**Background**
Packaging and machining plants have people lifting boxes and workpieces of up to 12 kg all shift. They want a six-axis collaborative robot arm that works beside those people. The plants run and repair their own lines, so a failed arm lands on their own fitters. The maker builds drives and machines and expects to sell 500 arms a year.

**Goals**
- Carry 12 kg at the tool face, at a reach of 1,327 mm from the base axis.
- Swing the stretched arm so that the tool moves at 2.5 m/s or more.
- Return to a taught point within ±0.05 mm.
- Turn the base and the tool at least 300° each way, with nothing hanging off the arm to catch on boxes or people.
- Hold the load in any pose when power fails or the stop is pressed, whatever the electronics do.
- Meet the contact limits of ISO/TS 15066, and be taught by hand.
- Pass the wrist through a 300 mm square machine door.
- Supply the gripper with 24 V at 0.7 A, through an eight-pole M8 socket.
- Let a fitter with hand tools and no soldering change a failed joint within a shift, and drive electronics with the arm standing. Gears and motors come in three sizes at most.

**Constraints**
- Mass 50 kg at most, for two people to lift.
- Existing pedestals: four M8 threads and two 8 mm dowels on a 170 mm circle, the dowels midway between bolts.
- Tool face to ISO 9409-1-50-4-M6.
- 48 V DC from a separate controller, 500 W on average.
- IP54, indoors, 5 to 40 °C.
- Works cost €12,000 without the controller.
- Dies are paid for only where a shape is needed 1,000 times a year or more. Assembly is by hand at benches.

## Design

**1. What full reach asks of the joints**

The worst case is the arm stretched level with 12 kg at the tool face. The load's lever is 1.32 m from the shoulder axis, so it asks 12 × 9.81 × 1.32 = 155 N m. The links' estimated masses add about as much again.

| Joint | Needed, N m | Gear, rated / peak | Motor needed / rated | Brake through the gear |
|---|---|---|---|---|
| J2 shoulder | 310 | 178 / 459 | 3.4 / 4.4 | 4 × 121 = 484 |
| J3 elbow | 135 | 178 / 459 | 1.5 / 4.4 | 484 |
| J4 wrist | 22 | 31 / 70 | 0.3 / 0.5 | 0.6 × 101 = 61 |

The motor figures assume 75% gear efficiency. J5 needs about 13 N m. J1 stands upright and only accelerates the arm.

**2. Two joint sizes, three of each**

Six tailored joints would be lightest, but the fitters would stock six gears and six motors. One size throughout fails on weight. A large joint weighs at least 5 kg more than a small one, so three of them in the wrist add 3 × 5 × 9.81 × 1.2 = 177 N m at the shoulder. That makes 487 N m, over the gear's peak. So J1 to J3 share a 148 mm joint and J4 to J6 a 91 mm one.

**3. Links side by side**

The upper arm is 595 mm between axes and the forearm 571.5 mm. The forearm's centre line runs 164.5 mm beside the upper arm's, so it folds in beside the arm until the wrist meets it. A fork round the elbow would put the links in line, but block that fold. With the wrist bent so that its 115 and 103.5 mm offsets point outward, the tool face reaches 1,327 mm from the base axis.

**4. A gear without backlash**

At 1.32 m, 0.05 mm is 8 arc seconds. A planetary gear with one arc minute of play would move the tool 0.38 mm. We take strain wave gears: size 32 at 120:1 and size 17 at 100:1. The toothed hat is held and the rigid ring drives, which makes the true ratios 121 and 101. A size 40 gear would carry the shoulder load within its rating, but at about 170 mm across it needs a much larger and heavier housing.

Each joint has a 17-bit encoder on the motor shaft and a 19-bit one on the output. One output count is 0.016 mm at full reach.

The gear's cam is rigid, so its seats must centre it. The output bearing has 0.01 mm of play in the 142.01 mm housing bore, and the end plate's rim has none. The housing is warmed by 40 °C, which opens the bore by about 0.12 mm and lets the stack in.

**5. Seams that open from outside**

Each housing has a port with a spigot, which enters a collar on the next piece. Radial screws hold it: sixteen M5 in a large seam, twelve M3 in a small one. Axial bolts would need a rim outside the arm or a driver inside it. In bending, the worst M5 at the shoulder carries 2 × 310 / (16 × 0.065) = 600 N. A stainless band on adhesive covers the screws and peels off for service.

The forearm's root is the exception. There about 110 N m would put 500 N on an M3, close to what its clamping friction holds. That spigot is 38 mm long and bonded, and its screws only lock it.

**6. Tubes sized for stiffness**

The upper arm is a 114 × 5 mm tube of 6061. Stress is under 8 MPa even at its bored ends, so sag decides. The load alone bends it by about 0.25 mm at the tool. The forearm's 91 × 4 mm tube in its place would give about 0.6 mm.

**7. Castings where the shape is hollow**

A large housing cut from solid starts as a 12 kg block, which the cost aim rules out. At 1,500 a year of each size, housings earn a gravity die, with a sand core for the inside. Caps earn a pressure die. The base and the forearm bend, at 500 a year, are sand cast.

**8. Drives in the joints, leads in the middle**

Drives in the controller would send eighteen motor leads through J1, besides those of brakes and encoders. With a board in every joint, only two power leads and two thin pairs run on from joint to joint. They pass through steel tubes of 21 mm bore, or 10 mm in the wrist.

A full turn of a large joint winds up (2π × 4.5)² / (2 × 166) = 2.4 mm of lead. The leads lie in a slack wave with an estimated 9.5 mm to spare. A grommet and a cable tie grip them at either end, so no plug takes the twist.

Three 48 V lines come from the controller: motor, control and enable. Only the enable line feeds the brake coils, so cutting it closes every spring brake whatever the processors do. Contact is sensed from motor current. Joint torque sensors would feel it better, but the cost aim leaves them out.

**9. Sealing**

Each turning gap has a PTFE wiper, with a lip seal on the output bearing behind it. Screwed seams have O-rings, except the bonded one at the forearm's root. Caps sit on flat gaskets. The bottom cover's plug has 0.1 mm of play all round, which would let spray in, so its seat needs a bead of liquid gasket outside the screws. So does the tool flange's, which has no seal; neither bead is in the model yet.

**10. Making**

- Housings: A356, gravity die cast, machined, powder coated.
- Caps: A380, die cast.
- Base and forearm bend: A356, sand cast and machined.
- Output flanges, motor carriers, end plates, encoder brackets, flares, forearm adapter and sleeve, tool body and tool flange: 6061, turned, then drilled or milled.
- Rotor sleeves and trim rings: 6061, turned. Bottom cover: 6061, milled.
- Seam bands: stainless steel, rolled. Light ring: acrylic, laser cut. Boards: FR4, etched and reflow soldered.
- Arm tubes: 6061, sawn, ends bored.
- Motor shafts: 42CrMo4; cable tubes: C45; both turned, hardened and ground.
- Gaskets: NBR, die cut. Harness anchors: 5052, laser cut and bent.
- Bought: gears, bearings, frameless motors, brakes, encoders, seals, connectors, screws and the safety scanner.

**11. Assembly and service**

1. Bond the stator into its carrier, guide in the rotor on its bearings, and close the motor with the end plate. Add the brake and the motor's encoder ring.
2. Lower the motor into the warm housing, then the flexible spline, the output bearing and the rigid ring.
3. Fit the cam. Tighten the gear screws crosswise with the rotor turning, so that the cam centres the stack.
4. Fit the output flange with its cable tube, then the output encoder ring and the bracket.
5. Draw the leads through and tie them to their anchor.
6. Bond the upper arm and the forearm in jigs.
7. On the bench, screw the tool flange to the tool body on a bead of liquid gasket. Join J2 to the upper arm and J1, and J6 to the tool end.
8. Lay the bead on the bottom cover's seat and screw the cover to the base. Build up from there, closing one seam at a time.
9. Fit the boards, plug in and close the caps.

A drive board comes out after three cap screws, its plugs and three board screws. In the wrist, the plugs are a tight fit in the board's 13 mm hole, and J6's is 13.9 mm wide, so a pin may first have to release their crimped contacts.

**12. Check against the brief**

- 12 kg at 1,327 mm: met for strength. At full reach the shoulder gear runs at 1.7 times its rating for full life, though at two thirds of its peak. Work that stays there shortens its life. The buyer must be asked how much of a shift that is, and the life worked out; if it is too short, J2 needs the size 40 gear. The output bearing's life under tilting is to be tested.
- Load offset: with the load's centre 100 mm beyond the tool face, J4 needs 9 N m more, which uses up its rating. The gripper's mass also comes out of the 12 kg, so a load chart must be worked out.
- 2.5 m/s: met; 120°/s at 1.327 m gives 2.8 m/s.
- ±0.05 mm: to be tested.
- 300° each way: met, with 360° at base and tool. There are no hard stops; software limits the travel. The leads' twisting life is to be tested.
- Nothing to catch: met; all the arm's own leads run inside.
- Holding the load: met at rest, 484 against 310 N m and 61 against 22. How far the arm runs on when the brakes close at full speed is still to be worked out.
- ISO/TS 15066: not met at full speed; at a lower one, to be tested. Sensing through the gears is the weak point. At 2.8 m/s the 12 kg load alone carries ½ × 12 × 2.8² = 47 J, where the limits allow a blow of a few joules. So a safety scanner comes with the arm, though the model lacks it so far. It stands by the pedestal and sees about three quarters of the way round. The blind quarter must be closed by a machine, a wall or a fence, so that it sees every side that people come from. Through the controller it slows the arm before anyone comes within reach, and for as long as they stay. The slow speed must be found by measuring blows and clamping before the arm is released for work beside people. This costs the scanner and a longer cycle.
- Teaching by hand: two buttons on the tool body; to be tested.
- 300 mm door: met; with the tool pointing forward, the wrist takes 227 × 227 mm.
- Gripper supply: designed for 0.8 A; to be tested.
- Joint change within a shift: to be tested. A straight driver reaches all the screws round J2 and J6 only on the bench.
- Electronics with the arm standing: met for the six drive boards. The tool board lies behind the seam of J6.
- Three sizes of gear and motor: met, with two.
- 50 kg: met, 41 kg.
- Pedestal: pattern met, with four 9 mm holes and, midway, two 8 mm ones on 170 mm. The dowel holes are drawn without play, so their fit must be set before release.
- Tool face: met, with a 63 mm pilot, and four M6 and a 6 mm pin hole on 50 mm.
- 48 V: met. 500 W average: missed as designed. The motor line's 11 A mean is 528 W, and the other two lines add up to 86 W. The controller must hold the motor line to a mean of 8.6 A, and the cycle be checked at that.
- IP54 and 5 to 40 °C: to be tested. The beads of liquid gasket at the bottom cover and the tool flange must be renewed whenever these come off.
- Dies: met; only housings, caps and gaskets have them, at 1,500 a year for each size.
- €12,000: not costed, which must be done before release; the safety scanner adds to the arm's own cost. Two shared joint sizes, cast housings and current sensing serve it.

design.py (build123d, millimetres) builds the pieces and their assembly, and ends with product, the parts list, where each made piece names the folder of its shop programs. Its other words: bodies: what moves as one, the first standing still; joins: how the copies of a body hold; joints: a tree, each at 0 in the pose drawn; couples: gears, screws, belts and cables; cables: drawn only; order: each copy with the way it comes from, and how far; show: about six seconds of the product at work; stands: false if it is held, hung or bolted down; mounted: what a wall, door or bench holds; yearly: how many are made in a year; spec: the ratings, loads, sizes and flows of such a product; drives: what moves each axis; tools: tool points with their payload. Part 1 of 3:

FILE: design.py
"""Six-axis collaborative arm, 12 kg payload, 1327 mm reach. One joint module in two sizes, three of each."""

from functools import cache
from math import acos, ceil, copysign, cos, degrees, pi, radians, sin, sqrt, tan
from types import SimpleNamespace

from build123d import *


# ---------------------------------------------------------------- links and pose
BASE_H = 40  # floor to the seam of J1
UPPER_ARM = 595  # J2 to J3
FOREARM = 571.5  # J3 to J4
FOREARM_OFFSET = 62  # seam of J3 to the forearm's centre line
SOCKET_ANGLE = -22  # the base's socket, from +x
UPPER_ARM_LEAN = -31.6  # from upright, toward +y
FOREARM_LEAN = 38.2
WRIST_LEAN = 96.5  # axis of J5
WRIST_TURN = 17  # axis of J6, from +x
SWING, SPIN = 175, 360  # travel each way from the straight arm: J2 to J4; J1, J5 and J6

# ---------------------------------------------------------------- fits and fasteners
PLAY = 0.04  # pilots and spigots, off the shaft
TIGHT = 0.02  # press fits, on the shaft
SNUG = 0.02  # pilots that centre an encoder, off the shaft
# The wave generator is rigid, so every fit between it and the circular spline is close. On diameter: CLOSE at the cam's pilot, the output bearing, the spline's pilot and the rear bearing;
#   none at the end plate's rim, spigot and bearing seat. The cam stands 0.02 off centre at most. These seats are fine-turned and gauged to IT6.
#   The motor is closed warm, and goes cold into a housing at 60 deg C, whose bore is then 0.12 wider, or 0.07 in the wrist
CLOSE = 0.01
BOND = 0.05  # adhesive gap round stators, rotors and cable tubes
REAM = 0.2  # a pilot drill under its reamer
LAP_GAP, LAP, LAP_BORING = 0.2, 30, 1  # bonded laps of the arm tubes, whose ends are bored so much over the raw bore
LEAD_IN, EDGE, MOUTH_LEAD = 0.5, 0.3, 1  # chamfers; a housing's mouth leads the gear and the wiper in
DRAFT, CAST_FILLET, HORN_FILLET = 1.5, 2, 3
# Every screw is set with locking compound, which also seals the threads that pass through a spigot or an output flange; the fixed faces round the gear take liquid gasket
PITCH = {2: 0.4, 2.5: 0.45, 3: 0.5, 4: 0.7, 5: 0.8, 6: 1}
CLEARANCE = {2: 2.4, 2.5: 2.9, 3: 3.4, 4: 4.5, 5: 5.5}
HEAD = {2: 3.8, 2.5: 4.5, 3: 5.5, 4: 7, 5: 8.5}  # ISO 4762
COUNTERBORE = {3: 6, 5: 9}  # of the seam screws: as wide as fits between the trim ring and the collar's end
KEY = {2: 1.5, 2.5: 2, 3: 2.5, 4: 3, 5: 4}

# ---------------------------------------------------------------- common to both joint sizes
SEAM_GAP = 0.4  # between a housing's mouth and the collar that turns in front of it
RING_T = 0.8  # seam band and trim ring
BAND_TAPE, BAND_SLIT, BAND_FREE = 0.05, 0.4, 30  # the band lies on transfer adhesive, and is rolled so many degrees tighter than it sits
BAND_EDGE = 0.2  # brushed off its outer edges
GASKET_T, GASKET_GAP, GASKET_INSET = 1, 0.8, 0.2  # a cap stands on three pads as high as the gap
CAP_SEAT = 4  # cap under a screw's head
SEAM_SQUEEZE = 0.2  # of a seam's O-ring
WAVE_SCREWS, NOSE_STEP = 4, 0.2  # the cam's pilot lies so much under the front bearing's bore
BRACKET_PILOT, BRACKET_RIM, BRACKET_FLOOR, BRACKET_SCREWS, LEG_ANGLE = 1.5, 6, 7, 6, 60  # the encoder bracket
LEG_LAND, SCALLOP_DEPTH = 1.2, 2  # a scallop blunts each edge of its legs
PANEL_T, SPACER, SPACER_D, BOARD_T = 1.5, 4, 6, 1.6
READER_ANGLE, READER_GAP, READER_M, READER_DOWEL = 120, 0.3, 2, 2.5
BOARD_SCREW = (3, 12)
GAP_PAD_T = 4.5  # of the soft pad between a board's bridge and the bracket
BUSH_L, BUSH_LIP, GROMMET_LIP = 5, 1.2, 0.8  # cable bushes and the brackets' grommets
LOOP_ANGLE, LANES = 235, {"power": 45, "bus": 135}  # on a board: the way that its service loop sets out
SLACK_SWING, SLACK_STEPS = 150, 3  # the spare length lies in the cable tube as a wave, so far round its wall and back
ANCHOR_T, ANCHOR_BEND, ANCHOR_FACE, ANCHOR_HEIGHT, ANCHOR_HEAD, ANCHOR_NECK = 1.5, 1.5, 3, 9.5, (7, 2.2), 4  # the harness anchor: its tongue stands so far from the axis
ANCHOR_BAR, ANCHOR_AT, ANCHOR_HOLES, ANCHOR_SCREW = (8, 40), 10.5, 32, (3, 10)
TIE, TIE_HEAD, TIE_Z = (2.5, 1), (3.6, 5, 4.7), 5.5  # strap and head of a cable tie, and its height on the anchor
PHASE_ANGLE = 240  # where the leads leave the motor
SIGNAL_WIRE = 1.8  # sleeved leads of brakes, encoders and buttons, and the bus and control pairs


def connector(name, pins, pitch, wide, high, body, reach, wire, amps, hole=0, hand=1, crimped=False):
    """A keyed right-angle socket on a board, with its plug. Its pins lie on y, numbered toward hand; its body lies between two x; the wires leave the plug's back toward +x, at reach.
    crimped: its contacts are crimped to the leads, click into the plug one by one, and come out again with a release pin; the others are soldered."""
    return SimpleNamespace(name=name, pins=pins, pitch=pitch, wide=wide, high=high, body=body, reach=reach, wire=wire, amps=amps, hole=hole, hand=hand, crimped=crimped, bend=ceil(6 * wire) / 2)


XT60, MR60 = connector("XT60", 2, 7.2, 15.5, 8.4, (-1.85, 16.35), 29, 2.8, 60, 2.7, -1), connector("MR60", 3, 6.2, 20.5, 8.4, (-1.85, 16.35), 29, 2.6, 60, 2.7, -1)  # peak amps
XT30, MR30 = connector("XT30", 2, 5, 10.2, 5.2, (4.1, 13.1), 23, 2.1, 30, 1.9), connector("MR30", 3, 3.5, 12, 5.2, (4.1, 13.1), 23, 1.6, 30, 1.9, -1)
DF63 = connector("DF63", 2, 3.96, 8.66, 9, (-2, 11), 18, XT30.wire, 15, 1.8, crimped=True)  # latched; its bare contacts pass a small cable tube
PH2, PH4, PH5, PH6, PH8 = (connector(f"PH{pins}", pins, 2, 2 * pins + 1.9, 4.8, (-1.35, 6.25), 8.25, SIGNAL_WIRE, 2, crimped=True) for pins in (2, 4, 5, 6, 8))
CONNECTORS = {c.name: c for c in (XT60, MR60, XT30, MR30, DF63, PH2, PH4, PH5, PH6, PH8)}
# The plugs of the leads in each joint's cable tube. An XT plug passes a large tube whole; that of J6 carries no motor supply, and its bus plug takes the tool's return
TUBES = [{"power": XT60, "bus": PH5}] * 2 + [{"power": XT30, "bus": PH5}] + [{"power": DF63, "bus": PH5}] * 2 + [{"bus": PH6}]
TUBE_WIRE = [XT60.wire] * 2 + [XT30.wire] * 4  # the thickest lead in each of J1 to J5; J6 is given the same as J5


def joint_module(**sizes):
    """A joint's sizes, and the levels of its stack. Its axis is z, with the output at +z; the port's axis is +x. Screws are (thread, length); bearings and seals (bore, outside, width)."""
    j = SimpleNamespace(**sizes)
    j.collar = j.seam - j.mouth - SEAM_GAP
    j.collar_d = j.d - 2 * RING_T
    j.band = j.collar - j.trim
    j.recess = j.spigot + 0.5
    j.spigot_shank = j.spigot_d - j.seam_play
    j.floor = j.seam - j.recess
    j.gear_bore = j.gear_d + CLOSE
    j.gear_face = j.floor - j.flange_t
    j.spline_back = j.gear_face - j.spline_w
    j.bearing_back = j.spline_back - j.output_bearing_w
    j.hat_back = j.bearing_back - j.hat_t
    j.plate_back = j.hat_back - j.end_plate_t
    j.seat = j.plate_back - j.carrier_t
    j.seat_back = j.seat - j.seat_t
    j.motor_front = j.plate_back - j.pilot
    j.stack_front = j.motor_front - 1 - j.winding
    j.stack_back = j.stack_front - j.stack
    j.rotor_front, j.rotor_back = j.stack_front + 2, j.stack_back - 2
    j.motor_floor = j.stack_back - j.winding - 3
    j.carrier_back = j.motor_floor - j.carrier_floor
    j.brake_back = j.carrier_back - j.brake_l
    j.bracket_face = j.carrier_back + BRACKET_PILOT
    j.bracket_pcd = (j.bracket_bore + j.carrier_d) / 2
    j.ring_w = j.encoder_t + j.encoder_hub
    j.ring_seat = j.brake_back - 0.5
    j.tail = j.ring_seat - j.ring_w
    j.tube_shoulder = j.tail - 1
    j.bracket_floor = j.tube_shoulder - j.ring_w - 0.5
    j.bracket_back = j.bracket_floor - BRACKET_FLOOR
    j.board = j.bracket_back - SPACER
    j.nose = j.gear_face - j.nose_back
    j.nose_d, j.hub_back = j.front_bearing[0] - NOSE_STEP, j.nose - j.wave_web - 1.5
    j.stator_seat = j.stator_d + BOND
    j.tube_tail = j.tail_bearing[0]
    j.tube_end = j.bracket_floor - j.tail_bearing[2]
    j.reader_split = j.tail - 0.5
    j.reader_front = j.reader_split + j.encoder_t + 1
    j.reader_r = j.encoder_d / 2 + READER_GAP + j.reader[0] / 2
    j.wave_thread = j.wave_screw[1] - j.wave_web + 1
    j.cap_thread = j.cap_screw[1] - CAP_SEAT + 0.7
    j.phase_hole = j.motor.wire + 0.9
    j.dowel_pcd = (j.spigot_d + j.spigot_bore) / 2
    j.seam_head_d = j.collar_d - 2 * j.seam_screw[0] - 0.8
    return j


LARGE = joint_module(
    name="Large",
    d=148, mouth=87.5, seam=102.5, port=78.5, back=97.5, trim=5.5,
    barrel=[(148, 87.5), (148.5, 70), (152, 40), (155, 0), (153.8, -40), (151.2, -75), (149.6, -97.5)],  # (diameter, z)
    cap_seam=69, cap_slant=6.7, cap_edge=9, cap_pcd=138, cap_screw=(3, 10),
    wall=4, cap_wall=2.5, rim_d=128, rim_t=11, seat_d=121, seat_t=16, port_t=7, port_saddle=70,  # casting
    spigot_d=130, spigot_bore=111, spigot=17, seam_play=0.1, seam_screws=16, seam_screw=(5, 12), seam_screw_at=9.8, seam_ring=(130, 1.5), dowel=(4, 10),  # seam
    flange_t=8, skirt=3, wiper=(1.5, 3),  # output flange
    gear=32, ratio=121, gear_d=142, gear_pcd=132, gear_screws=12, gear_screw=(5, 50), hat_t=3.5,  # size 32 hat gear of 120:1, its flexspline held
    spline_d=110, spline_w=14, spline_pilot=(90, 3), output_pcd=100, output_screws=12, output_screw=(5, 30),
    output_bearing=(84, 111.5), output_bearing_w=24.5, roller=7, output_seal=(110, 122, 5),  # bore and pitch circle
    nose_back=9, wave_web=4, wave_pcd=38.5, wave_screw=(3, 10),
    end_plate_t=5, pilot=2, carrier_t=6, carrier_d=108, carrier_floor=10,
    stator_d=100, stator_bore=75, stack=30, winding=6, stator_rim=2.5, rotor_bore=62, slots=24, poles=28,
    front_bearing=(45, 58, 7), rear_bearing=(40, 52, 7), shim=(47, 0.8),  # 6809-2RS, 6808-2RS; the shim is picked to leave the rotor 0.02 of end float
    shaft_seal=(45, 55, 4), tube_seal=(26, 32, 4), shaft_bore=30, sleeve_bore=46, brake_seat=38, tail_d=35,
    tube_bore=21, tube_head=30, tail_bearing=(25, 32, 4),  # 6705, set flush on the tube with a retaining compound that a puller breaks
    brake_d=82, brake_l=18, brake_pcd=73, brake_screw=(3, 25), brake_pilot=56,
    encoder_d=49, encoder_t=4, encoder_hub=5, ring_screw=(3, 4), reader=(8, 20), reader_holes=14, reader_screw=20,
    bracket_bore=94, bracket_flat=40, scallop=16, bracket_screw=(3, 12), board_d=116, board_hole=20, notch=(28, 10),
    gap_pad=(16, 38, GAP_PAD_T), gap_pad_at=31,
    power=XT60, motor=MR60, bend=10, lane=4.5, wire_way=53,  # radii: of the leads' bends, their places in the tube, and their way past the board
    port_socket=(-7, 0), bus_across=7.5, motor_slant=0, tube_plugs={"power": (19, 17), "bus": (34, 17)},  # on the board; of a tube's plug, the corner of its back toward +x
    loop=[(-15.5, -22), (6, -38), (21, -17)], loop_ends={"power": (12, 4, 10.5), "bus": (28, 5, 13.5)}, slack_l=80,  # corners of the service loop; each pair's last corner and height over the board
    # rated and peak are the gear's. Full load at full reach asks about 310 N m of J2: 3.4 N m of its motor, and two thirds of the gear's repeated peak, but more than the gear's rating for full life.
    rated=178, peak=459, speed=120, motor_torque=4.4, motor_rpm=2450, brake_torque=4,
)
SMALL = joint_module(
    name="Small",
    d=91, mouth=56, seam=65, port=50, back=64, trim=2.5,
    barrel=[(91, 56), (91.8, 42), (94, 20), (95.2, -2), (94, -28), (92.2, -48), (90.6, -64)],
    cap_seam=40.3, cap_slant=10, cap_edge=7, cap_pcd=82, cap_screw=(2.5, 8),
    wall=3.5, cap_wall=2, rim_d=73, rim_t=8, seat_d=67.5, seat_t=9, port_t=5, port_saddle=36,  # casting
    spigot_d=74, spigot_bore=61, spigot=10.5, seam_play=0.06, seam_screws=12, seam_screw=(3, 10), seam_screw_at=5.3, seam_ring=(74, 1), dowel=(2.5, 6),  # seam
    flange_t=5, skirt=2.5, wiper=(1.2, 2),  # output flange
    gear=17, ratio=101, gear_d=80, gear_pcd=74, gear_screws=8, gear_screw=(3, 35), hat_t=3,  # size 17 hat gear of 100:1
    spline_d=60, spline_w=6.5, spline_pilot=(48, 2), output_pcd=54, output_screws=8, output_screw=(3, 16),
    output_bearing=(46, 62.5), output_bearing_w=17, roller=4, output_seal=(60, 68, 4),
    nose_back=5.5, wave_web=2.5, wave_pcd=21, wave_screw=(2, 6),
    end_plate_t=3, pilot=1, carrier_t=4, carrier_d=66, carrier_floor=6,
    stator_d=60, stator_bore=43, stack=10, winding=4.5, stator_rim=1.8, rotor_bore=33, slots=18, poles=20,
    front_bearing=(25, 32, 4), rear_bearing=(20, 27, 4), shim=(24, 0.5),  # 6705-2RS, 6704-2RS
    shaft_seal=(25, 32, 4), tube_seal=(13, 17, 3), shaft_bore=14, sleeve_bore=24, brake_seat=19, tail_d=17,
    tube_bore=10, tube_head=15, tail_bearing=(12, 18, 4),  # 6701
    brake_d=45, brake_l=12, brake_pcd=39, brake_screw=(2, 16), brake_pilot=30,
    encoder_d=27, encoder_t=3, encoder_hub=3.5, ring_screw=(2, 3), reader=(6.5, 15), reader_holes=10, reader_screw=16,
    bracket_bore=55, bracket_flat=22, scallop=12, bracket_screw=(2.5, 10), board_d=71, board_hole=13, notch=(23, 8),
    gap_pad=(12, 24, GAP_PAD_T), gap_pad_at=16,
    power=XT30, motor=MR30, bend=6.5, lane=2.3, wire_way=33,
    port_socket=(-4, 15), bus_across=6, motor_slant=-28, tube_plugs={"power": (5.4, 11.5), "bus": (17.7, 12.5)},
    loop=[(-10.5, -15), (5, -26), (16, -10)], loop_ends={"power": (7.5, 0, 7), "bus": (11.5, 5, 9.8)}, slack_l=45,
    rated=31, peak=70, speed=180, motor_torque=0.5, motor_rpm=3100, brake_torque=0.6,
)

# ---------------------------------------------------------------- base
BASE_D, BASE_PCD, BASE_BOLT, BASE_DOWEL = 188, 170, 9, 8
BASE_FLANGE_T, BASE_FILLET, SPOT_D, SPOT_DEPTH = 12, 3, 16, 2
RECESS_D, RECESS = 145, 4
PAD_REACH, PAD_W = 96.5, 43
PAD_TOP, SOCKET_Z, SOCKET_HOLE = 39, 25.5, 20  # the hole leads the wires on from the cut-out
CUT_OUT, CUT_OUT_R, CUT_OUT_DEPTH = 22, 2.5, 18  # the panel cut-out of a size 3A housing
INSERT, INSERT_R, INSERT_TAIL, INSERT_SUNK, INSERT_PLAY = 21, 2, 15, 3, 0.4  # size 3A insert; its terminal end stands so far behind the flange
COVER_D, COVER_TAB, COVER_T, COVER_MARK, COVER_MARK_AT, COVER_MARK_DEPTH = 115, 40, 3, (53, 8), 35, 1
PLUG_D, PLUG_H, LEDGE_D, LEDGE_T, COVER_PCD, COVER_SCREW = 100, 6, 76, 4, 90, (3, 8)
COVER_PLAY, COVER_RELIEF, COVER_THREAD, SOCKET_THREAD = 0.2, 0.3, 5, 9  # the cover seats by its plug alone, under the screws; its rim stands clear
EARTH_SCREW, EARTH_ANGLE, EARTH_RELIEF, LUG_T = (4, 5), 60, (6, 2), 0.8
SOCKET_FLANGE, SOCKET_EARS, SOCKET_FLANGE_T, SOCKET_EDGE, SOCKET_BODY, SOCKET_L = (28, 27), (42, 11), 4.5, 1, 24.5, 24  # size 3A bulkhead housing
SOCKET_RIB, SOCKET_SCREWS, SOCKET_SCREW, SUNK_HEAD = 6, 30, (3, 12), 6.72
CONTACT_ROW, POWER_PITCH, SIGNAL_PITCH = 4, 5.5, 3.5
LEVER_PIVOT, LEVER_HUB, LEVER_T, LEVER_PIN = 18, 12.5, 1, (5, 0.8)  # its hub begins so far out from the pad
LEVER = [(LEVER_HUB, 5, 7), (31.5, 12), (31.5, 14), (40.5, 14), (40.5, -5.5, 4), (34.5, -5.5, 1.5), (35.5, 1.5), (24.5, 1.5), (24.5, -2), (26.5, -2, 1), (26.5, -8, 2), (LEVER_HUB, -8, 7)]  # (out from the pad, across, radius)
LEVER_HOLES, LEVER_HOLE, LEVER_SLIT = [(15, 3), (22.5, 4.5), (22.5, -4.5)], 1.5, 0.6  # a slit between the last two lets its hub spring
LEVER_GRIP = [(31.5, 13), (40.5, 13), (48.2, 20.5), (47.5, 21.2), (40, 14), (31.5, 14)]

# ---------------------------------------------------------------- arm tubes and bend
UPPER_TUBE_D, FLARE_L = 114, 44
UPPER_TUBE_WALL, FORE_TUBE_WALL, LAP_WALL = 5, 4, 4
BEND_RADIUS = 16.5  # inside of the forearm's bend
BEND_WALL = 4.5
BEND_REACH = LARGE.d / 2 + BEND_RADIUS
UPPER_TUBE_L = UPPER_ARM - 2 * (LARGE.port + FLARE_L)
FORE_TUBE_L = FOREARM - BEND_REACH - SMALL.port - 2 * SMALL.collar
# The forearm's root carries the elbow's moment: the bend's spigot is bonded through the whole of its sleeve, and a small seam's screws lock it
ROOT = SimpleNamespace(**vars(SMALL) | {"spigot": SMALL.collar + LAP - 0.5, "spigot_shank": SMALL.spigot_d - LAP_GAP, "dowel": None})

# ---------------------------------------------------------------- tool end, along the axis of J6
TOOL_FACE, TOOL_BODY_FACE, TOOL_BODY_EDGE, TOOL_TRIM = 103.5, 97, 1.8, 1
TOOL_PILOT, TOOL_PCD, TOOL_M, TOOL_RECESS, TOOL_RECESS_DEPTH, TOOL_PIN, TOOL_PIN_ANGLE = 63, 50, 6, 31.5, 6, 6, 45  # ISO 9409-1-50-4-M6
TOOL_STEP, TOOL_STEP_H, TOOL_BLEND = 66, 1.5, 1
TOOL_PIN_DEPTH, TOOL_THREAD = 7, 8
TOOL_SEAT, TOOL_WEB, TOOL_WEB_HOLE, TOOL_LIP_PLAY = 90, 5, 20, 0.15
TOOL_SCREW, TOOL_SCREW_ANGLES, TOOL_DOWEL_ANGLE = (4, 12), (22.5, 112.5, 202.5, 292.5), 225
TOOL_BOARD_D, TOOL_BOARD_PCD, TOOL_BOARD_SPACER, TOOL_BOARD_SCREW = 56, 46, 5, (3, 10)
BUTTON_Z, BUTTON_ANGLE, BUTTON_D, BUTTON_BEVEL, BUTTON_SEAT, BUTTON_CAP, BUTTON_THREAD = 77, 34, 12.5, 1.3, 13, 9, (10, 0.75)
TOOL_SOCKET_WELL, TOOL_SOCKET_THREAD = (14, 5), (8, 0.5)  # M8 socket to IEC 61076-2-104; the well takes a 12 mm coupling nut
LIGHT_RING, LIGHT_T, LIGHT_DEPTH, LIGHT_HOLE, LIGHT_PIPE, LIGHTS = (58, 65), 1.5, 1, 2, 11, 6

UP, DOWN = (Align.CENTER, Align.CENTER, Align.MIN), (Align.CENTER, Align.CENTER, Align.MAX)
FLIP = Rot(180, 0, 0)


# ================================================================ features that many pieces share
def half_section(corners):
    """The sketch of a turned piece, from its corners (diameter, z) or (diameter, z, chamfer)."""
    with BuildSketch(Plane.XZ) as section:
        with BuildLine():
            Polyline([(d / 2, z) for d, z, *_ in corners], close=True)
        make_face()
        for d, z, *size in corners:
            if any(size):
                chamfer(section.vertices().sort_by_distance((d / 2, z))[0], size[0])
    return section.sketch


def ring_section(bore, outside, z0, z1):
    return half_section([(bore, z0), (outside, z0), (outside, z1), (bore, z1)])


def circle_of(pcd, count, z=0, start=0):
    """Places on a bolt circle."""
    return [Rot(0, 0, start + k * 360 / count) * Pos(pcd / 2, 0, z) for k in range(count)]


def radial(angle, d, z):
    """A place on a round face, with its z pointing outward."""
    return Rot(0, 0, angle) * Location((d / 2, 0, z), (0, 90, 0))


def bore(d, depth):
    Cylinder(d / 2, depth, align=DOWN, mode=Mode.SUBTRACT)


def blind_thread(m, depth):
    """A tapped hole, and its tap drill three pitches deeper."""
    bore(m, depth)
    bore(m - PITCH[m], depth + 3 * PITCH[m])


def reamed(d, depth):
    """A blind reamed hole, and its pilot 1 deeper."""
    bore(d, depth)
    bore(round(d, 1) - REAM, depth + 1)


def turned_over(places):
    return [place * FLIP for place in places]


def seam_places(j, d, z=0):
    """The radial screws of a seam whose shoulder lies at z."""
    return [radial((k + 0.5) * 360 / j.seam_screws, d, z - j.seam_screw_at) for k in range(j.seam_screws)]


def port_seam(j):
    """A seam's frame lies on the shoulder, with the spigot and the collar at -z and the dowel on +x."""
    return Location(Plane((j.port, 0, 0), x_dir=(0, 0, 1), z_dir=(-1, 0, 0)))


def spigot_corners(j, z=0):
    return [(j.spigot_bore, z - j.spigot, LEAD_IN), (j.spigot_shank, z - j.spigot, LEAD_IN), (j.spigot_shank, z)]


def spigot_section(j):
    return half_section([*spigot_corners(j), (j.spigot_bore, 0)])


def spigot_holes(j, seam):
    with Locations([seam * place for place in seam_places(j, j.spigot_d)]):
        bore(j.seam_screw[0], (j.spigot_d - j.spigot_bore) / 2 + 0.5)
    if j.dowel:
        with Locations(seam * Pos(j.dowel_pcd / 2, 0, -j.spigot) * FLIP):
            reamed(j.dowel[0] + PLAY, j.dowel[1] / 2 + 0.5)


def seam_groove(j, z=0):
    """Root diameter, front and back of the O-ring's groove in a collar; it lies beyond the screws."""
    cord, back = j.seam_ring[1], z - j.spigot + 1.3
    return j.spigot_shank + 2 * (1 - SEAM_SQUEEZE) * cord, back + 1.4 * cord, back


def seat_corners(j, z=0):
    """The bore of a collar, from its mouth to its floor."""
    root, front, back = seam_groove(j, z)
    return [(j.spigot_d, front), (root, front), (root, back), (j.spigot_d, back), (j.spigot_d, z - j.recess)]


def collar_corners(j, z=0):
    return [(j.collar_d, z - j.collar), (j.collar_d, z, EDGE), (j.spigot_d, z, LEAD_IN), *seat_corners(j, z)]


def collar_holes(j, z=0):
    m = j.seam_screw[0]
    with Locations(seam_places(j, j.collar_d, z)):
        bore(COUNTERBORE[m], (j.collar_d - j.seam_head_d) / 2)
        bore(CLEARANCE[m], (j.collar_d - j.spigot_d) / 2 + 0.5)
    if j.dowel:
        with Locations((j.dowel_pcd / 2, 0, z - j.recess)):
            reamed(j.dowel[0] - TIGHT, j.dowel[1] / 2)


def gear_places(j, z):
    return circle_of(j.gear_pcd, j.gear_screws, z, 180 / j.gear_screws)


def gear_dowel(j, z):
    return Pos(-j.gear_pcd / 2, 0, z)


def output_places(j, z):
    return circle_of(j.output_pcd, j.output_screws, z, 180 / j.output_screws)


def anchor_places(z):
    return [Pos(ANCHOR_AT, side * ANCHOR_HOLES / 2, z) for side in (-1, 1)]


def lane_angle(use, side):
    """Of a lead in a cable tube, in the joint's frame; side: 1 for the right one of its pair, -1 for the left."""
    return side * LANES[use] - LOOP_ANGLE


def bundle_r(wire):
    """Round the tied leads, of which the two thickest touch."""
    return wire / 2 + wire / sqrt(2)


def tie_place(j, wire):
    """The middle of the tied leads, in the output's frame."""
    return Pos(ANCHOR_FACE - bundle_r(wire), 0, j.floor + SPACER + TIE_Z)


def wave_places(j, z):
    return circle_of(j.wave_pcd, WAVE_SCREWS, z, 45)


def brake_places(j, z):
    return turned_over(circle_of(j.brake_pcd, 3, z, LEG_ANGLE))


def bracket_places(j, z):
    return turned_over(circle_of(j.bracket_pcd, BRACKET_SCREWS, z, 180 / BRACKET_SCREWS))


def leg_places(j, z):
    return turned_over(circle_of(j.bracket_pcd, 3, z, LEG_ANGLE))


def reader_dowel(j, z):
    return Rot(0, 0, READER_ANGLE) * Pos(j.reader_r, 0, z)


def reader_places(j, z):
    return [reader_dowel(j, z) * Pos(0, side * j.reader_holes / 2) for side in (-1, 1)]


def ring_screw(j, seat):
    """The set screw in an encoder ring's hub."""
    return radial(0, seat + 2 * j.ring_screw[1], j.encoder_t + j.encoder_hub / 2)


def phase_radius(j):
    """The motor's three leads pass between the brake and the bracket's rim."""
    return j.brake_d / 2 + j.motor.wire


def phase_pitch(j):
    return j.motor.wire + 1.9


def phase_places(j, z):
    return [Rot(0, 0, PHASE_ANGLE) * Pos(phase_radius(j), k * phase_pitch(j), z) * FLIP for k in (-1, 0, 1)]


def cap_plane(j, offset=0):
    """The slanted face between housing and cap; its z points into the housing."""
    return Plane(Location((0, 0, -j.cap_seam), (0, j.cap_slant, 0))).offset(offset)


def cap_pads(j):
    """Where the cap's screws cross the slanted face, in that face."""
    return [(place.position.X / cos(radians(j.cap_slant)), place.position.Y) for place in circle_of(j.cap_pcd, 3)]


def cap_places(j, offset=0):
    """The cap's screws, where their axes meet the housing's face, offset along the joint's axis."""
    spots = [place.position for place in circle_of(j.cap_pcd, 3)]
    return [Pos(p.X, p.Y, offset - j.cap_seam - p.X * tan(radians(j.cap_slant))) * FLIP for p in spots]


# ================================================================ joint module: made pieces
def barrel_section(j, inset=0, edge=0):
    """The swelling outline of housing and cap, or the room inside it."""
    line = [(d / 2 - inset, z) for d, z in j.barrel]
    with BuildSketch(Plane.XZ) as section:
        with BuildLine():
            Spline(line)
            Polyline(line[-1], (0, -j.back), (0, j.mouth), line[0])
        make_face()
        if edge:
            with Locations((0, inset - j.back)):
                Rectangle(2 * j.d, j.d, align=(Align.CENTER, Align.MAX), mode=Mode.SUBTRACT)
            fillet(section.vertices().sort_by_distance((j.d / 2, -j.back))[0], edge - inset)
    return section.sketch


def housing_skin(j, stock=0):
    with BuildPart() as skin:
        revolve(barrel_section(j), Axis.Z)
        with BuildSketch(Plane.YZ):
            Circle(j.d / 2 - 0.02)
        extrude(amount=j.port)
        fillet(skin.edges(Select.NEW), CAST_FILLET)  # blend between port and barrel
        split(bisect_by=cap_plane(j, -stock))
    return skin.part


def port_room(j):
    """Two horns of the core reach up between the gear's wall and the port's shoulder. The saddle between them stays solid, where the sand would be under 5 thick."""
    with BuildPart() as room:
        with BuildSketch(Plane.YZ) as outline:
            Circle(j.d / 2 - j.wall - 1)
            Rectangle(j.port_saddle, j.d, align=(Align.CENTER, Align.MIN), mode=Mode.SUBTRACT)
            fillet(outline.vertices().filter_by(lambda corner: abs(abs(corner.X) - j.port_saddle / 2) < 0.01), HORN_FILLET)
        extrude(amount=j.port - j.port_t)
        fillet(room.edges().group_by(Axis.X)[-1], CAST_FILLET)
        split(bisect_by=cap_plane(j, j.rim_t))
        with BuildSketch(Plane.YZ):
            Circle(j.spigot_bore / 2)
        extrude(amount=j.port + j.spigot)
        with Locations((0, 0, j.seat_back)):
            Cylinder(j.gear_d / 2 + j.wall + 0.5, j.seam, align=UP, mode=Mode.SUBTRACT)  # wall round the gear
    return room.part


def housing_room(j, stock=0):
    """What the core leaves: the barrel's room between the cap's rim and the gear's seat, the port's room, and the bores."""
    with BuildPart() as room:
        revolve(barrel_section(j, j.wall), Axis.Z)
        split(bisect_by=Plane.XY.offset(j.seat_back), keep=Keep.BOTTOM)
        split(bisect_by=cap_plane(j, j.rim_t))
        fillet([edge for face in room.faces().filter_by(GeomType.PLANE) for edge in face.edges()], CAST_FILLET)
        add(port_room(j))
        revolve(half_section([(0, -j.back), (j.rim_d, -j.back), (j.rim_d, -j.cap_seam / 2), (j.seat_d - 2 * stock, -j.cap_seam / 2), (j.seat_d - 2 * stock, j.seat + stock),
                              (j.gear_bore - 2 * stock, j.seat + stock, stock), (j.gear_bore - 2 * stock, j.seam), (0, j.seam)]), Axis.Z)
    return room.part


def make_housing(j):
    with BuildPart() as housing:
        add(housing_skin(j))
        add(housing_room(j), mode=Mode.SUBTRACT)
        revolve(port_seam(j) * spigot_section(j), Axis.X)
        revolve(half_section([(0, j.mouth - MOUTH_LEAD), (j.gear_bore, j.mouth - MOUTH_LEAD), (j.gear_bore + MOUTH_LEAD, j.mouth), (0, j.mouth)]), Axis.Z, mode=Mode.SUBTRACT)
        spigot_holes(j, port_seam(j))
        with Locations(gear_places(j, j.seat)):
            bore(j.gear_screw[0], j.seat_t + 1)
        with Locations(gear_dowel(j, j.seat)):
            reamed(j.dowel[0] - TIGHT, j.dowel[1] / 2)
        with Locations(cap_places(j, -1)):
            blind_thread(j.cap_screw[0], j.cap_thread + 1)
    return housing.part


def cap_room(j):
    """The inside of the cap, round its three screw bosses."""
    boss = HEAD[j.cap_screw[0]] + 0.5 + 2 * j.cap_wall
    with BuildPart() as room:
        revolve(barrel_section(j, j.cap_wall, j.cap_edge), Axis.Z)
        with BuildSketch(Plane.XY.offset(-j.back)):
            with PolarLocations(j.cap_pcd / 2 + boss / 2, 3):
                SlotCenterToCenter(boss, boss + 1)
        extrude(amount=j.back / 2, taper=DRAFT, mode=Mode.SUBTRACT)
    return room.part


def cap_wells(j):
    """The cored wells of the screw heads."""
    r = HEAD[j.cap_screw[0]] / 2 + 0.25
    with BuildPart() as wells:
        with Locations(cap_places(j, -CAP_SEAT)):
            Cone(r, r + j.back / 2 * tan(radians(DRAFT)), j.back / 2, align=UP)
    return wells.part


def make_cap(j):
    with BuildPart() as cap:
        revolve(barrel_section(j, 0, j.cap_edge), Axis.Z)
        split(bisect_by=cap_plane(j, -GASKET_GAP), keep=Keep.BOTTOM)
        add(cap_room(j), mode=Mode.SUBTRACT)
        with BuildSketch(cap_plane(j)):
            with Locations(cap_pads(j)):
                Circle(HEAD[j.cap_screw[0]] / 2)
        extrude(amount=-GASKET_GAP)
        add(cap_wells(j), mode=Mode.SUBTRACT)
        with Locations(cap_places(j, -CAP_SEAT)):
            bore(CLEARANCE[j.cap_screw[0]], CAP_SEAT + 1)
    return cap.part


def light_places(z):
    return turned_over(circle_of(sum(LIGHT_RING) / 2, LIGHTS, z, 30))


def make_lit_cap():
    """The cap of J6: a groove for the light ring, with a hole for a light pipe over each LED."""
    with BuildPart() as cap:
        add(make_cap(SMALL))
        revolve(ring_section(*LIGHT_RING, -SMALL.back - 1, LIGHT_DEPTH - SMALL.back), Axis.Z, mode=Mode.SUBTRACT)
        with Locations(light_places(-SMALL.back)):
            bore(LIGHT_HOLE, SMALL.cap_wall + 1)
    return cap.part


def make_light_ring():
    with BuildPart() as ring:
        with BuildSketch():
            Circle(LIGHT_RING[1] / 2 - 0.15)
            Circle(LIGHT_RING[0] / 2 + 0.15, mode=Mode.SUBTRACT)
        extrude(amount=LIGHT_T)
    return ring.part


def make_gasket(j):
    """Reaches under the whole rim of the cap, and lies round each of its pads."""
    plane = cap_plane(j, -GASKET_GAP)
    rim = plane.to_local_coords(section(revolve(barrel_section(j), Axis.Z), plane)).bounding_box()
    with BuildPart() as gasket:
        with BuildSketch():
            with Locations((rim.center().X, 0)):
                Ellipse(rim.size.X / 2 - GASKET_INSET, rim.size.Y / 2 - GASKET_INSET)
            Circle(j.rim_d / 2 - 0.3, mode=Mode.SUBTRACT)
            with Locations(cap_pads(j)):
                Circle(HEAD[j.cap_screw[0]] / 2 + 0.25, mode=Mode.SUBTRACT)
        extrude(amount=GASKET_T)
    return gasket.part


def wiper_groove(j):
    """Root diameter, front and back."""
    (t, wide), front = j.wiper, j.floor - 1.2
    return j.gear_d - 2 * t - 0.4, front, front - wide - 0.1


def output_flange_section(j):
    root, front, back = wiper_groove(j)
    land, tube = j.gear_d - 0.4, j.tube_seal[0]
    return half_section([*collar_corners(j, j.seam), (tube, j.floor, EDGE), (tube, j.gear_face, EDGE), (j.spline_d + PLAY, j.gear_face), (j.spline_d + PLAY, j.gear_face - j.skirt, LEAD_IN),
                         (land, j.gear_face - j.skirt, LEAD_IN), (land, back), (root, back), (root, front), (land, front), (land, j.seam - j.collar)])


def make_output_flange(j):
    with BuildPart() as flange:
        revolve(output_flange_section(j), Axis.Z)
        collar_holes(j, j.seam)
        with Locations(output_places(j, j.floor)):
            bore(CLEARANCE[j.output_screw[0]], j.flange_t)
        with Locations(anchor_places(j.floor)):
            bore(ANCHOR_SCREW[0], j.flange_t)
    return flange.part


def anchor_bar():
    """The flat of the anchor, as far as its bend."""
    with BuildSketch() as bar:
        with Locations((ANCHOR_AT, 0)):
            SlotOverall(ANCHOR_BAR[1], ANCHOR_BAR[0], rotation=90)
        with Locations((ANCHOR_FACE + ANCHOR_T + ANCHOR_BEND, 0)):
            Rectangle(ANCHOR_BAR[0] / 2, ANCHOR_NECK, align=(Align.MIN, Align.CENTER))
        with Locations(anchor_places(0)):
            Circle(CLEARANCE[ANCHOR_SCREW[0]] / 2, mode=Mode.SUBTRACT)
    return bar.sketch


def anchor_tongue():
    """The flat beyond the bend, rising along y: a neck for the cable tie, and a head that keeps it on."""
    rise = ANCHOR_HEIGHT - ANCHOR_T - ANCHOR_BEND
    with BuildSketch() as tongue:
        Rectangle(ANCHOR_NECK, rise, align=(Align.CENTER, Align.MIN))
        with Locations((0, rise)):
            RectangleRounded(*ANCHOR_HEAD, 1, align=(Align.CENTER, Align.MAX))
    return tongue.sketch


def make_anchor():
    """Stands on two spacers over the cable tube's head. The leads are tied to it, so that their twist and pull end on the output flange."""
    bend = Vector(ANCHOR_FACE + ANCHOR_T + ANCHOR_BEND, 0, ANCHOR_T + ANCHOR_BEND)
    with BuildPart() as anchor:
        extrude(anchor_bar(), amount=ANCHOR_T)
        revolve(anchor.faces().sort_by(Axis.X)[0], Axis(bend, (0, 1, 0)), 90)
        extrude(Plane.YZ.offset(ANCHOR_FACE) * Pos(0, bend.Z) * anchor_tongue(), amount=ANCHOR_T)
    return anchor.part


def tube_track(j):
    """Diameter and rear end of the cable tube's ground length: its seat in the flange, and the seal's track."""
    return j.tube_seal[0] - BOND, j.nose - j.tube_seal[2] - 2


def cable_tube_section(j, stock=0):
    """stock: left a side for grinding."""
    (seat, end), shank, tail = tube_track(j), j.tube_seal[0] - 0.2, j.tube_tail - SNUG + 2 * stock
    return half_section([(j.tube_bore, j.floor + 2, EDGE), (j.tube_head, j.floor + 2, EDGE), (j.tube_head, j.floor), (seat + 2 * stock, j.floor), (seat + 2 * stock, end), (shank, end - 1),
                         (shank, j.tube_shoulder), (tail, j.tube_shoulder), (tail, j.tube_end, EDGE), (j.tube_bore, j.tube_end, EDGE)])


def make_cable_tube(j):
    with BuildPart() as tube:
        revolve(cable_tube_section(j), Axis.Z)
    return tube.part


def seal_seat(j):
    return j.motor_front + j.front_bearing[2] + 1.5


def end_plate_section(j):
    """Its rim lies in the bore that holds the output bearing; it centres the front bearing, and by its spigot the carrier."""
    (_, pocket, wide), (_, seal, deep) = j.front_bearing, j.shaft_seal
    web, boss, top = min(pocket, seal) - 1.8, pocket + 6, seal_seat(j) + deep + 0.5
    return half_section([(seal, top, LEAD_IN), (boss, top, LEAD_IN), (boss, j.hat_back), (j.gear_bore, j.hat_back, EDGE), (j.gear_bore, j.plate_back, LEAD_IN), (j.stator_seat, j.plate_back),
                         (j.stator_seat, j.motor_front, EDGE), (pocket, j.motor_front, EDGE), (pocket, j.motor_front + wide), (web, j.motor_front + wide), (web, seal_seat(j)), (seal, seal_seat(j))])


def make_end_plate(j):
    with BuildPart() as plate:
        revolve(end_plate_section(j), Axis.Z)
        with Locations(gear_places(j, j.hat_back)):
            bore(CLEARANCE[j.gear_screw[0]], j.end_plate_t)
    return plate.part


def carrier_section(j):
    _, pocket, wide = j.rear_bearing
    room, lip, shim = j.stator_d - 2 * j.stator_rim + 0.4, j.shim[0] - 1, j.motor_floor - wide - j.shim[1]
    return half_section([(j.stator_seat, j.plate_back, EDGE), (j.gear_d - PLAY, j.plate_back, EDGE), (j.gear_d - PLAY, j.seat, LEAD_IN), (j.carrier_d, j.seat), (j.carrier_d, j.bracket_face, EDGE),
                         (j.bracket_bore - SNUG, j.bracket_face), (j.bracket_bore - SNUG, j.carrier_back, EDGE), (j.brake_pilot - PLAY, j.carrier_back), (j.brake_pilot - PLAY, j.carrier_back - 1, EDGE),
                         (lip, j.carrier_back - 1, EDGE), (lip, shim), (pocket + CLOSE, shim), (pocket + CLOSE, j.motor_floor, LEAD_IN), (room, j.motor_floor), (room, j.stack_back), (j.stator_seat, j.stack_back)])


def bracket_thread(j):
    m, length = j.bracket_screw
    return round(length - BRACKET_RIM + 1.5 * PITCH[m], 1)


def make_carrier(j):
    with BuildPart() as carrier:
        revolve(carrier_section(j), Axis.Z)
        with Locations(gear_places(j, j.plate_back)):
            bore(CLEARANCE[j.gear_screw[0]], j.carrier_t)
        with Locations(gear_dowel(j, j.plate_back)):
            bore(j.dowel[0] + PLAY, j.carrier_t)
        with Locations(brake_places(j, j.carrier_back)):
            bore(j.brake_screw[0], j.carrier_floor)
        with Locations(bracket_places(j, j.bracket_face)):
            blind_thread(j.bracket_screw[0], bracket_thread(j))
        with Locations(phase_places(j, j.carrier_back)):
            bore(j.phase_hole, j.carrier_floor)
    return carrier.part


def shaft_section(j, stock=0):
    """stock: left a side on the bearing seats, the seal's track and the cam's pilot, for grinding."""
    (front, _, wide), (rear, _, rear_wide), (_, seal, deep) = j.front_bearing, j.rear_bearing, j.tube_seal
    collar, step, ring = front + 0.55 * wide, rear + 0.5 * rear_wide, j.ring_seat
    front, rear, pilot = front + 2 * stock, rear + 2 * stock, j.nose_d - CLOSE + 2 * stock
    return half_section([(seal, j.nose, 0.2), (pilot, j.nose, EDGE), (pilot, j.hub_back), (front - PLAY, j.hub_back - LEAD_IN),
                         (front - PLAY, j.motor_front + wide + 0.5), (front + TIGHT / 2, j.motor_front + wide), (front + TIGHT / 2, j.motor_front),
                         (collar, j.motor_front), (collar, j.rotor_front + 1.5), (j.sleeve_bore - BOND, j.rotor_front + 1.5), (j.sleeve_bore - BOND, j.rotor_back, LEAD_IN), (step, j.rotor_back),
                         (step, j.motor_floor), (rear + TIGHT / 2, j.motor_floor), (rear + TIGHT / 2, j.motor_floor - rear_wide - 0.5, EDGE), (j.brake_seat, j.motor_floor - rear_wide - 0.5),
                         (j.brake_seat, ring, EDGE), (j.tail_d - PLAY, ring), (j.tail_d - PLAY, j.tail, EDGE), (j.shaft_bore, j.tail, EDGE), (j.shaft_bore, j.nose - deep - 0.3), (seal, j.nose - deep - 0.3)])


def flats(j):
    """Width across the two flats that drive the brake's disc, and where they end."""
    return j.tail_d + 0.5, j.carrier_back - 1


def make_motor_shaft(j):
    across, end = flats(j)
    with BuildPart() as shaft:
        revolve(shaft_section(j), Axis.Z)
        with BuildSketch(Plane.XY.offset(end)):
            with GridLocations(0, across + 10, 1, 2):
                Rectangle(j.brake_seat, 10)
        extrude(amount=j.tail - end, mode=Mode.SUBTRACT)
        with Locations(wave_places(j, j.nose)):
            blind_thread(j.wave_screw[0], j.wave_thread)
    return shaft.part


def sleeve_section(j):
    top = j.rotor_front + 1.5
    return half_section([(j.sleeve_bore, top, EDGE), (j.rotor_bore + 3, top, EDGE), (j.rotor_bore + 3, j.rotor_front), (j.rotor_bore - BOND, j.rotor_front),
                         (j.rotor_bore - BOND, j.rotor_back, LEAD_IN), (j.sleeve_bore, j.rotor_back, EDGE)])


def make_rotor_sleeve(j):
    with BuildPart() as sleeve:
        revolve(sleeve_section(j), Axis.Z)
    return sleeve.part


def bracket_section(j):
    """A cup on the carrier's pilot; the cable tube's tail bearing floats in its floor, and behind that sits the grommet."""
    pocket, relief, panel = j.tail_bearing[1] + TIGHT, j.tail_bearing[1] - 2, j.bracket_back + PANEL_T
    return half_section([(j.bracket_bore, j.bracket_face, EDGE), (j.carrier_d, j.bracket_face, EDGE), (j.carrier_d, j.bracket_back, EDGE), (j.board_hole, j.bracket_back, EDGE), (j.board_hole, panel, EDGE),
                         (relief, panel), (relief, j.tube_end), (pocket, j.tube_end), (pocket, j.bracket_floor, EDGE), (j.bracket_bore, j.bracket_floor)])


def board_thread():
    m, length = BOARD_SCREW
    return round(length - BOARD_T - SPACER + 1.5 * PITCH[m], 1)


def scallop_places(j, z):
    """Where a flat breaks through the bracket's bore, a scallop cuts the leg's edge back to a land."""
    r, out = j.scallop / 2, j.scallop / 2 - SCALLOP_DEPTH
    across = sqrt((j.bracket_bore / 2 + LEG_LAND) ** 2 - j.bracket_flat ** 2) - sqrt(r ** 2 - out ** 2)
    return [place * Pos(0, side * across) for place in circle_of(2 * (j.bracket_flat + out), 3, z) for side in (-1, 1)]


def make_bracket(j):
    """Carries the encoders' readers and the board, and leads the board's heat to the carrier. Three flats open windows for the leads, and leave three legs."""
    with BuildPart() as bracket:
        revolve(bracket_section(j), Axis.Z)
        with BuildSketch(Plane.XY.offset(j.bracket_back)):
            with PolarLocations(j.bracket_flat, 3):
                Rectangle(j.carrier_d, j.carrier_d, align=(Align.MIN, Align.CENTER))
            with Locations(scallop_places(j, 0)):
                Circle(j.scallop / 2)
        extrude(amount=j.bracket_face - BRACKET_RIM - j.bracket_back, mode=Mode.SUBTRACT)
        with Locations(bracket_places(j, j.bracket_face - BRACKET_RIM)):
            bore(CLEARANCE[j.bracket_screw[0]], BRACKET_RIM)
        with Locations(leg_places(j, j.bracket_back)):
            blind_thread(BOARD_SCREW[0], board_thread())
        with Locations(reader_places(j, j.bracket_floor)):
            bore(READER_M, BRACKET_FLOOR)
        with Locations(reader_dowel(j, j.bracket_floor)):
            bore(READER_DOWEL - TIGHT, BRACKET_FLOOR)
    return bracket.part


def board_sockets(j, tube):
    """Each socket of a drive board with its place, on the side that faces the cap. The board lies turned over, so its angles run against the joint's."""
    def outward(c, angle, across, slant=0):
        return c, Rot(0, 0, -angle) * Pos(j.wire_way, across, BOARD_T) * Rot(0, 0, slant) * Pos(-c.bend - c.reach, 0)

    def looped(c, x, y):
        return c, Pos(x - c.wide / 2, y + c.reach, BOARD_T) * Rot(0, 0, -90)

    return {"port power": outward(j.power, 0, *j.port_socket), "port bus": outward(PH5, 0, j.bus_across), "motor": outward(j.motor, PHASE_ANGLE, 0, j.motor_slant),
            "brake": outward(PH2, READER_ANGLE, 0), "motor encoder": outward(PH4, READER_ANGLE, -9), "output encoder": outward(PH4, READER_ANGLE, 9),
            **{"tube " + use: looped(c, *j.tube_plugs[use]) for use, c in tube.items()}}


def drive_board_outline(j):
    with BuildSketch() as outline:
        Circle(j.board_d / 2)
        Circle(j.board_hole / 2, mode=Mode.SUBTRACT)
        with PolarLocations(j.board_d / 2, 3):
            RectangleRounded(2 * j.notch[1], j.notch[0], 2, mode=Mode.SUBTRACT)
        with PolarLocations(j.bracket_pcd / 2, 3, LEG_ANGLE):
            Circle(BOARD_SCREW[0] / 2 + 0.1, mode=Mode.SUBTRACT)
    return outline.sketch


def make_drive_board(j, tube):
    with BuildPart() as board:
        extrude(drive_board_outline(j), amount=BOARD_T)
        for c, place in board_sockets(j, tube).values():
            if c.hole:
                with Locations(place), GridLocations(0, c.pitch, 1, c.pins):
                    bore(c.hole, BOARD_T)
    return board.part


def band_sizes(j):
    """Inside diameter, width, and the angle that it spans."""
    inside = j.collar_d + 2 * BAND_TAPE
    return inside, j.band - 0.1, 360 - 360 * BAND_SLIT / (pi * inside)


def make_seam_band(j):
    """Rolled strip over the radial screws of a seam."""
    inside, wide, angle = band_sizes(j)
    outside = inside + 2 * RING_T
    with BuildPart() as band:
        revolve(half_section([(inside, 0), (outside, 0, BAND_EDGE), (outside, wide, BAND_EDGE), (inside, wide)]), Axis.Z, angle)
    return band.part


def trim_section(j, wide):
    return ring_section(j.collar_d + PLAY, j.d, -wide, 0)


def make_trim_ring(j, wide):
    with BuildPart() as ring:
        revolve(trim_section(j, wide), Axis.Z)
    return ring.part


# ================================================================ base; its socket points along +x
BASE_SEAM = Pos(0, 0, BASE_H) * FLIP
LEDGE_TOP = RECESS + PLUG_H + LEDGE_T
SOCKET_FACE = Location(Plane((PAD_REACH, 0, SOCKET_Z), x_dir=(0, -1, 0), z_dir=(1, 0, 0)))
BASE_BOLTS = circle_of(BASE_PCD, 4, BASE_FLANGE_T, 45)
BASE_DOWELS = circle_of(BASE_PCD, 2, BASE_FLANGE_T, 90)
COVER_SCREWS = circle_of(COVER_PCD, 3, LEDGE_TOP, 0)
EARTH_PLACE = circle_of(COVER_PCD - 2, 1, LEDGE_TOP, EARTH_ANGLE)[0]
SOCKET_PLACES = [SOCKET_FACE * Pos(side * SOCKET_SCREWS / 2, 0) for side in (-1, 1)]

def base_section():
    top = BASE_H + LARGE.spigot
    return half_section([(RECESS_D, 0, LEAD_IN), (BASE_D, 0, EDGE), (BASE_D, BASE_FLANGE_T), (LARGE.d, BASE_FLANGE_T), (LARGE.d, BASE_H), (LARGE.spigot_shank, BASE_H),
                         (LARGE.spigot_shank, top, LEAD_IN), (LARGE.spigot_bore, top, LEAD_IN), (LARGE.spigot_bore, LEDGE_TOP), (LEDGE_D, LEDGE_TOP, LEAD_IN), (LEDGE_D, RECESS + PLUG_H),
                         (PLUG_D, RECESS + PLUG_H), (PLUG_D, RECESS, LEAD_IN), (RECESS_D, RECESS)])


def base_body(stock=0):
    """The cast outside above the flange: a drafted drum with two pads."""
    spread = (BASE_H - BASE_FLANGE_T) * tan(radians(DRAFT))
    with BuildPart() as body:
        revolve(half_section([(LARGE.spigot_d, BASE_FLANGE_T), (LARGE.d + 2 * spread + 2 * BASE_FILLET, BASE_FLANGE_T), (LARGE.d + 2 * spread, BASE_FLANGE_T + BASE_FILLET),
                              (LARGE.d, BASE_H), (LARGE.spigot_d, BASE_H)]), Axis.Z)
        for side in (-1, 1):
            with BuildSketch(Plane.YZ.offset(side * (PAD_REACH + stock))):
                with Locations((0, BASE_FLANGE_T)):
                    Trapezoid(PAD_W, PAD_TOP - BASE_FLANGE_T, 90 - DRAFT, align=(Align.CENTER, Align.MIN))
            extrude(amount=side * (LARGE.spigot_d / 2 - PAD_REACH - stock))
    return body.part


def make_base():
    with BuildPart() as base:
        revolve(base_section(), Axis.Z)
        add(base_body())
        with Locations(BASE_BOLTS):
            bore(BASE_BOLT, BASE_FLANGE_T)
            Cylinder(SPOT_D / 2, 2 * BASE_FILLET, align=UP, mode=Mode.SUBTRACT)
            bore(SPOT_D, SPOT_DEPTH)
        with Locations(BASE_DOWELS):
            bore(BASE_DOWEL, BASE_FLANGE_T)
        with Locations(COVER_SCREWS):
            bore(CLEARANCE[COVER_SCREW[0]], LEDGE_T)
        with Locations(EARTH_PLACE):
            bore(EARTH_SCREW[0], LEDGE_T)
        with BuildSketch(Plane(SOCKET_FACE)):
            RectangleRounded(CUT_OUT, CUT_OUT, CUT_OUT_R)
        extrude(amount=-CUT_OUT_DEPTH, mode=Mode.SUBTRACT)
        with Locations(SOCKET_FACE):
            bore(SOCKET_HOLE, PAD_REACH - LARGE.spigot_bore / 2 + 2)
        with Locations(SOCKET_PLACES):
            blind_thread(SOCKET_SCREW[0], SOCKET_THREAD)
        spigot_holes(LARGE, BASE_SEAM)
    return base.part


def cover_outline():
    with BuildSketch(Plane.XY.offset(RECESS - COVER_T)) as outline:
        Rectangle(RECESS_D, COVER_TAB, align=(Align.MIN, Align.CENTER))
        Circle(RECESS_D / 2 - COVER_PLAY, mode=Mode.INTERSECT)
        Circle(COVER_D / 2)
        fillet([v for v in outline.vertices() if abs(abs(v.Y) - COVER_TAB / 2) < 0.01 and v.X < COVER_D / 2], 2)  # cutter's radius
    return outline.sketch


def make_bottom_cover():
    with BuildPart() as cover:
        extrude(cover_outline(), amount=COVER_T - COVER_RELIEF)
        with Locations((0, 0, RECESS - COVER_RELIEF)):
            Cylinder((PLUG_D - COVER_PLAY) / 2, PLUG_H + COVER_RELIEF, align=UP)
        chamfer(cover.edges().group_by(Axis.Z)[-1], LEAD_IN)
        with BuildSketch(Plane.XY.offset(RECESS - COVER_T)):
            with Locations((COVER_MARK_AT, 0)):
                SlotOverall(*COVER_MARK, rotation=90)
        extrude(amount=COVER_MARK_DEPTH, mode=Mode.SUBTRACT)
        with Locations([place * Pos(0, 0, -LEDGE_T) for place in COVER_SCREWS]):
            blind_thread(COVER_SCREW[0], COVER_THREAD)
        with Locations(EARTH_PLACE * Pos(0, 0, -LEDGE_T)):
            bore(*EARTH_RELIEF)  # room for the earth screw's tip
    return cover.part


# ================================================================ upper arm and forearm
def lap_bore(d, wall):
    return d - 2 * wall + LAP_BORING


def flare_section():
    j, r, lap = LARGE, UPPER_TUBE_D / 2, (lap_bore(UPPER_TUBE_D, UPPER_TUBE_WALL) - LAP_GAP) / 2
    turn = ((j.d / 2 + r) / 2, -(j.collar + FLARE_L) / 2)
    with BuildSketch(Plane.XZ) as section:
        with BuildLine():
            TangentArc((j.d / 2, -j.collar), turn, tangent=(0, -1))
            TangentArc((r, -FLARE_L), turn, tangent=(0, 1))
            Polyline((r, -FLARE_L), (lap, -FLARE_L), (lap, 1 - FLARE_L - LAP), (lap - 1, -FLARE_L - LAP), (lap - LAP_WALL, -FLARE_L - LAP), (lap - LAP_WALL, 4 - FLARE_L), (j.spigot_bore / 2, -j.recess - 4),
                     (j.spigot_bore / 2, -j.recess), *[(d / 2, z) for d, z in seat_corners(j)[::-1]], (j.spigot_d / 2, -LEAD_IN), (j.spigot_d / 2 + LEAD_IN, 0), (j.collar_d / 2 - EDGE, 0), (j.collar_d / 2, -EDGE),
                     (j.collar_d / 2, -j.collar), (j.d / 2, -j.collar))
        make_face()
    return section.sketch


def make_flare():
    with BuildPart() as flare:
        revolve(flare_section(), Axis.Z)
        collar_holes(LARGE)
    return flare.part


def arm_tube_section(d, wall, length):
    seat, raw, deep = lap_bore(d, wall), d - 2 * wall, LAP + 1
    return half_section([(d, 0), (d, length), (seat, length, LEAD_IN), (seat, length - deep), (raw, length - deep), (raw, deep), (seat, deep), (seat, 0, LEAD_IN)])


def make_arm_tube(d, wall, length):
    with BuildPart() as tube:
        revolve(arm_tube_section(d, wall, length), Axis.Z)
    return tube.part


def adapter_section():
    j, lap = SMALL, lap_bore(SMALL.d, FORE_TUBE_WALL) - LAP_GAP
    end, web = -j.collar - LAP, -j.recess - j.flange_t - 1.5
    return half_section([*collar_corners(j), (j.spigot_bore, -j.recess, LEAD_IN), (j.spigot_bore, web, LEAD_IN), (lap - 2 * LAP_WALL, web), (lap - 2 * LAP_WALL, end, LEAD_IN), (lap, end, 1), (lap, -j.collar)])


def make_adapter():
    with BuildPart() as adapter:
        revolve(adapter_section(), Axis.Z)
        collar_holes(SMALL)
    return adapter.part


def forearm_sleeve_section():
    j, lap = ROOT, lap_bore(SMALL.d, FORE_TUBE_WALL) - LAP_GAP
    end = -j.collar - LAP
    return half_section([(j.collar_d, -j.collar), (j.collar_d, 0, EDGE), (j.spigot_d, 0, LEAD_IN), (j.spigot_d, end, LEAD_IN), (lap, end, 1), (lap, -j.collar)])


def make_forearm_sleeve():
    with BuildPart() as sleeve:
        revolve(forearm_sleeve_section(), Axis.Z)
        collar_holes(ROOT)
    return sleeve.part


BEND_SEAM = Location(Plane((BEND_REACH, 0, FOREARM_OFFSET), x_dir=(0, 0, 1), z_dir=(-1, 0, 0)))


def bend_body(inset=0):
    """Circles between the bend's inner arc and its outer quarter ellipse, from the seam of J3 to the forearm's."""
    circles = []
    for angle in range(0, 91, 9):
        c, s = cos(radians(angle)), sin(radians(angle))
        inner = Vector(BEND_REACH - BEND_RADIUS * c, 0, (FOREARM_OFFSET - SMALL.d / 2) * s)
        outer = Vector(BEND_REACH - (BEND_REACH + LARGE.d / 2) * c, 0, (FOREARM_OFFSET + SMALL.d / 2) * s)
        plane = Plane((inner + outer) / 2, x_dir=inner - outer, z_dir=(inner - outer).cross(Vector(0, 1, 0)))
        circles.append(Wire([Edge.make_circle((inner - outer).length / 2 - inset, plane, start, start + 120) for start in (0, 120, 240)]))
    return Solid.make_loft(circles)


def bend_room():
    with BuildPart() as room:
        add(bend_body(BEND_WALL))
        split(bisect_by=Plane.XY.offset(LARGE.port_t))
        split(bisect_by=Plane.YZ.offset(BEND_REACH - SMALL.port_t), keep=Keep.BOTTOM)
        fillet([edge for face in room.faces().filter_by(GeomType.PLANE) for edge in face.edges()], CAST_FILLET)
        for j, seam in ((LARGE, Location()), (ROOT, BEND_SEAM)):
            with Locations(seam * Pos(0, 0, j.port_t + 1)):
                Cylinder(j.spigot_bore / 2, j.port_t + 1 + j.spigot, align=DOWN)
    return room.part


def make_bend():
    with BuildPart() as bend:
        add(bend_body())
        add(bend_room(), mode=Mode.SUBTRACT)
        revolve(spigot_section(LARGE), Axis.Z)
        revolve(BEND_SEAM * spigot_section(ROOT), Axis(BEND_SEAM.position, (1, 0, 0)))
        spigot_holes(LARGE, Location())
        spigot_holes(ROOT, BEND_SEAM)
    return bend.part


# ================================================================ tool end
TOOL_WEB_BACK, TOOL_LIP = TOOL_SEAT - TOOL_WEB, SMALL.seam - SMALL.trim + TOOL_TRIM
TOOL_SCREWS = [circle_of(TOOL_PCD, 1, TOOL_WEB_BACK, angle)[0] * FLIP for angle in TOOL_SCREW_ANGLES]
TOOL_DOWEL = circle_of(TOOL_PCD, 1, TOOL_SEAT, TOOL_DOWEL_ANGLE)[0]
TOOL_BOARD_SCREWS = turned_over(circle_of(TOOL_BOARD_PCD, 2, TOOL_WEB_BACK, 90))
BUTTON_SEAT_D, TOOL_SOCKET_SEAT_D = SMALL.d - 2, SMALL.d - 2 * TOOL_SOCKET_WELL[1]
BUTTONS = [radial(side * BUTTON_ANGLE, BUTTON_SEAT_D, BUTTON_Z) for side in (1, -1)]
TOOL_SOCKET = radial(180, TOOL_SOCKET_SEAT_D, BUTTON_Z)
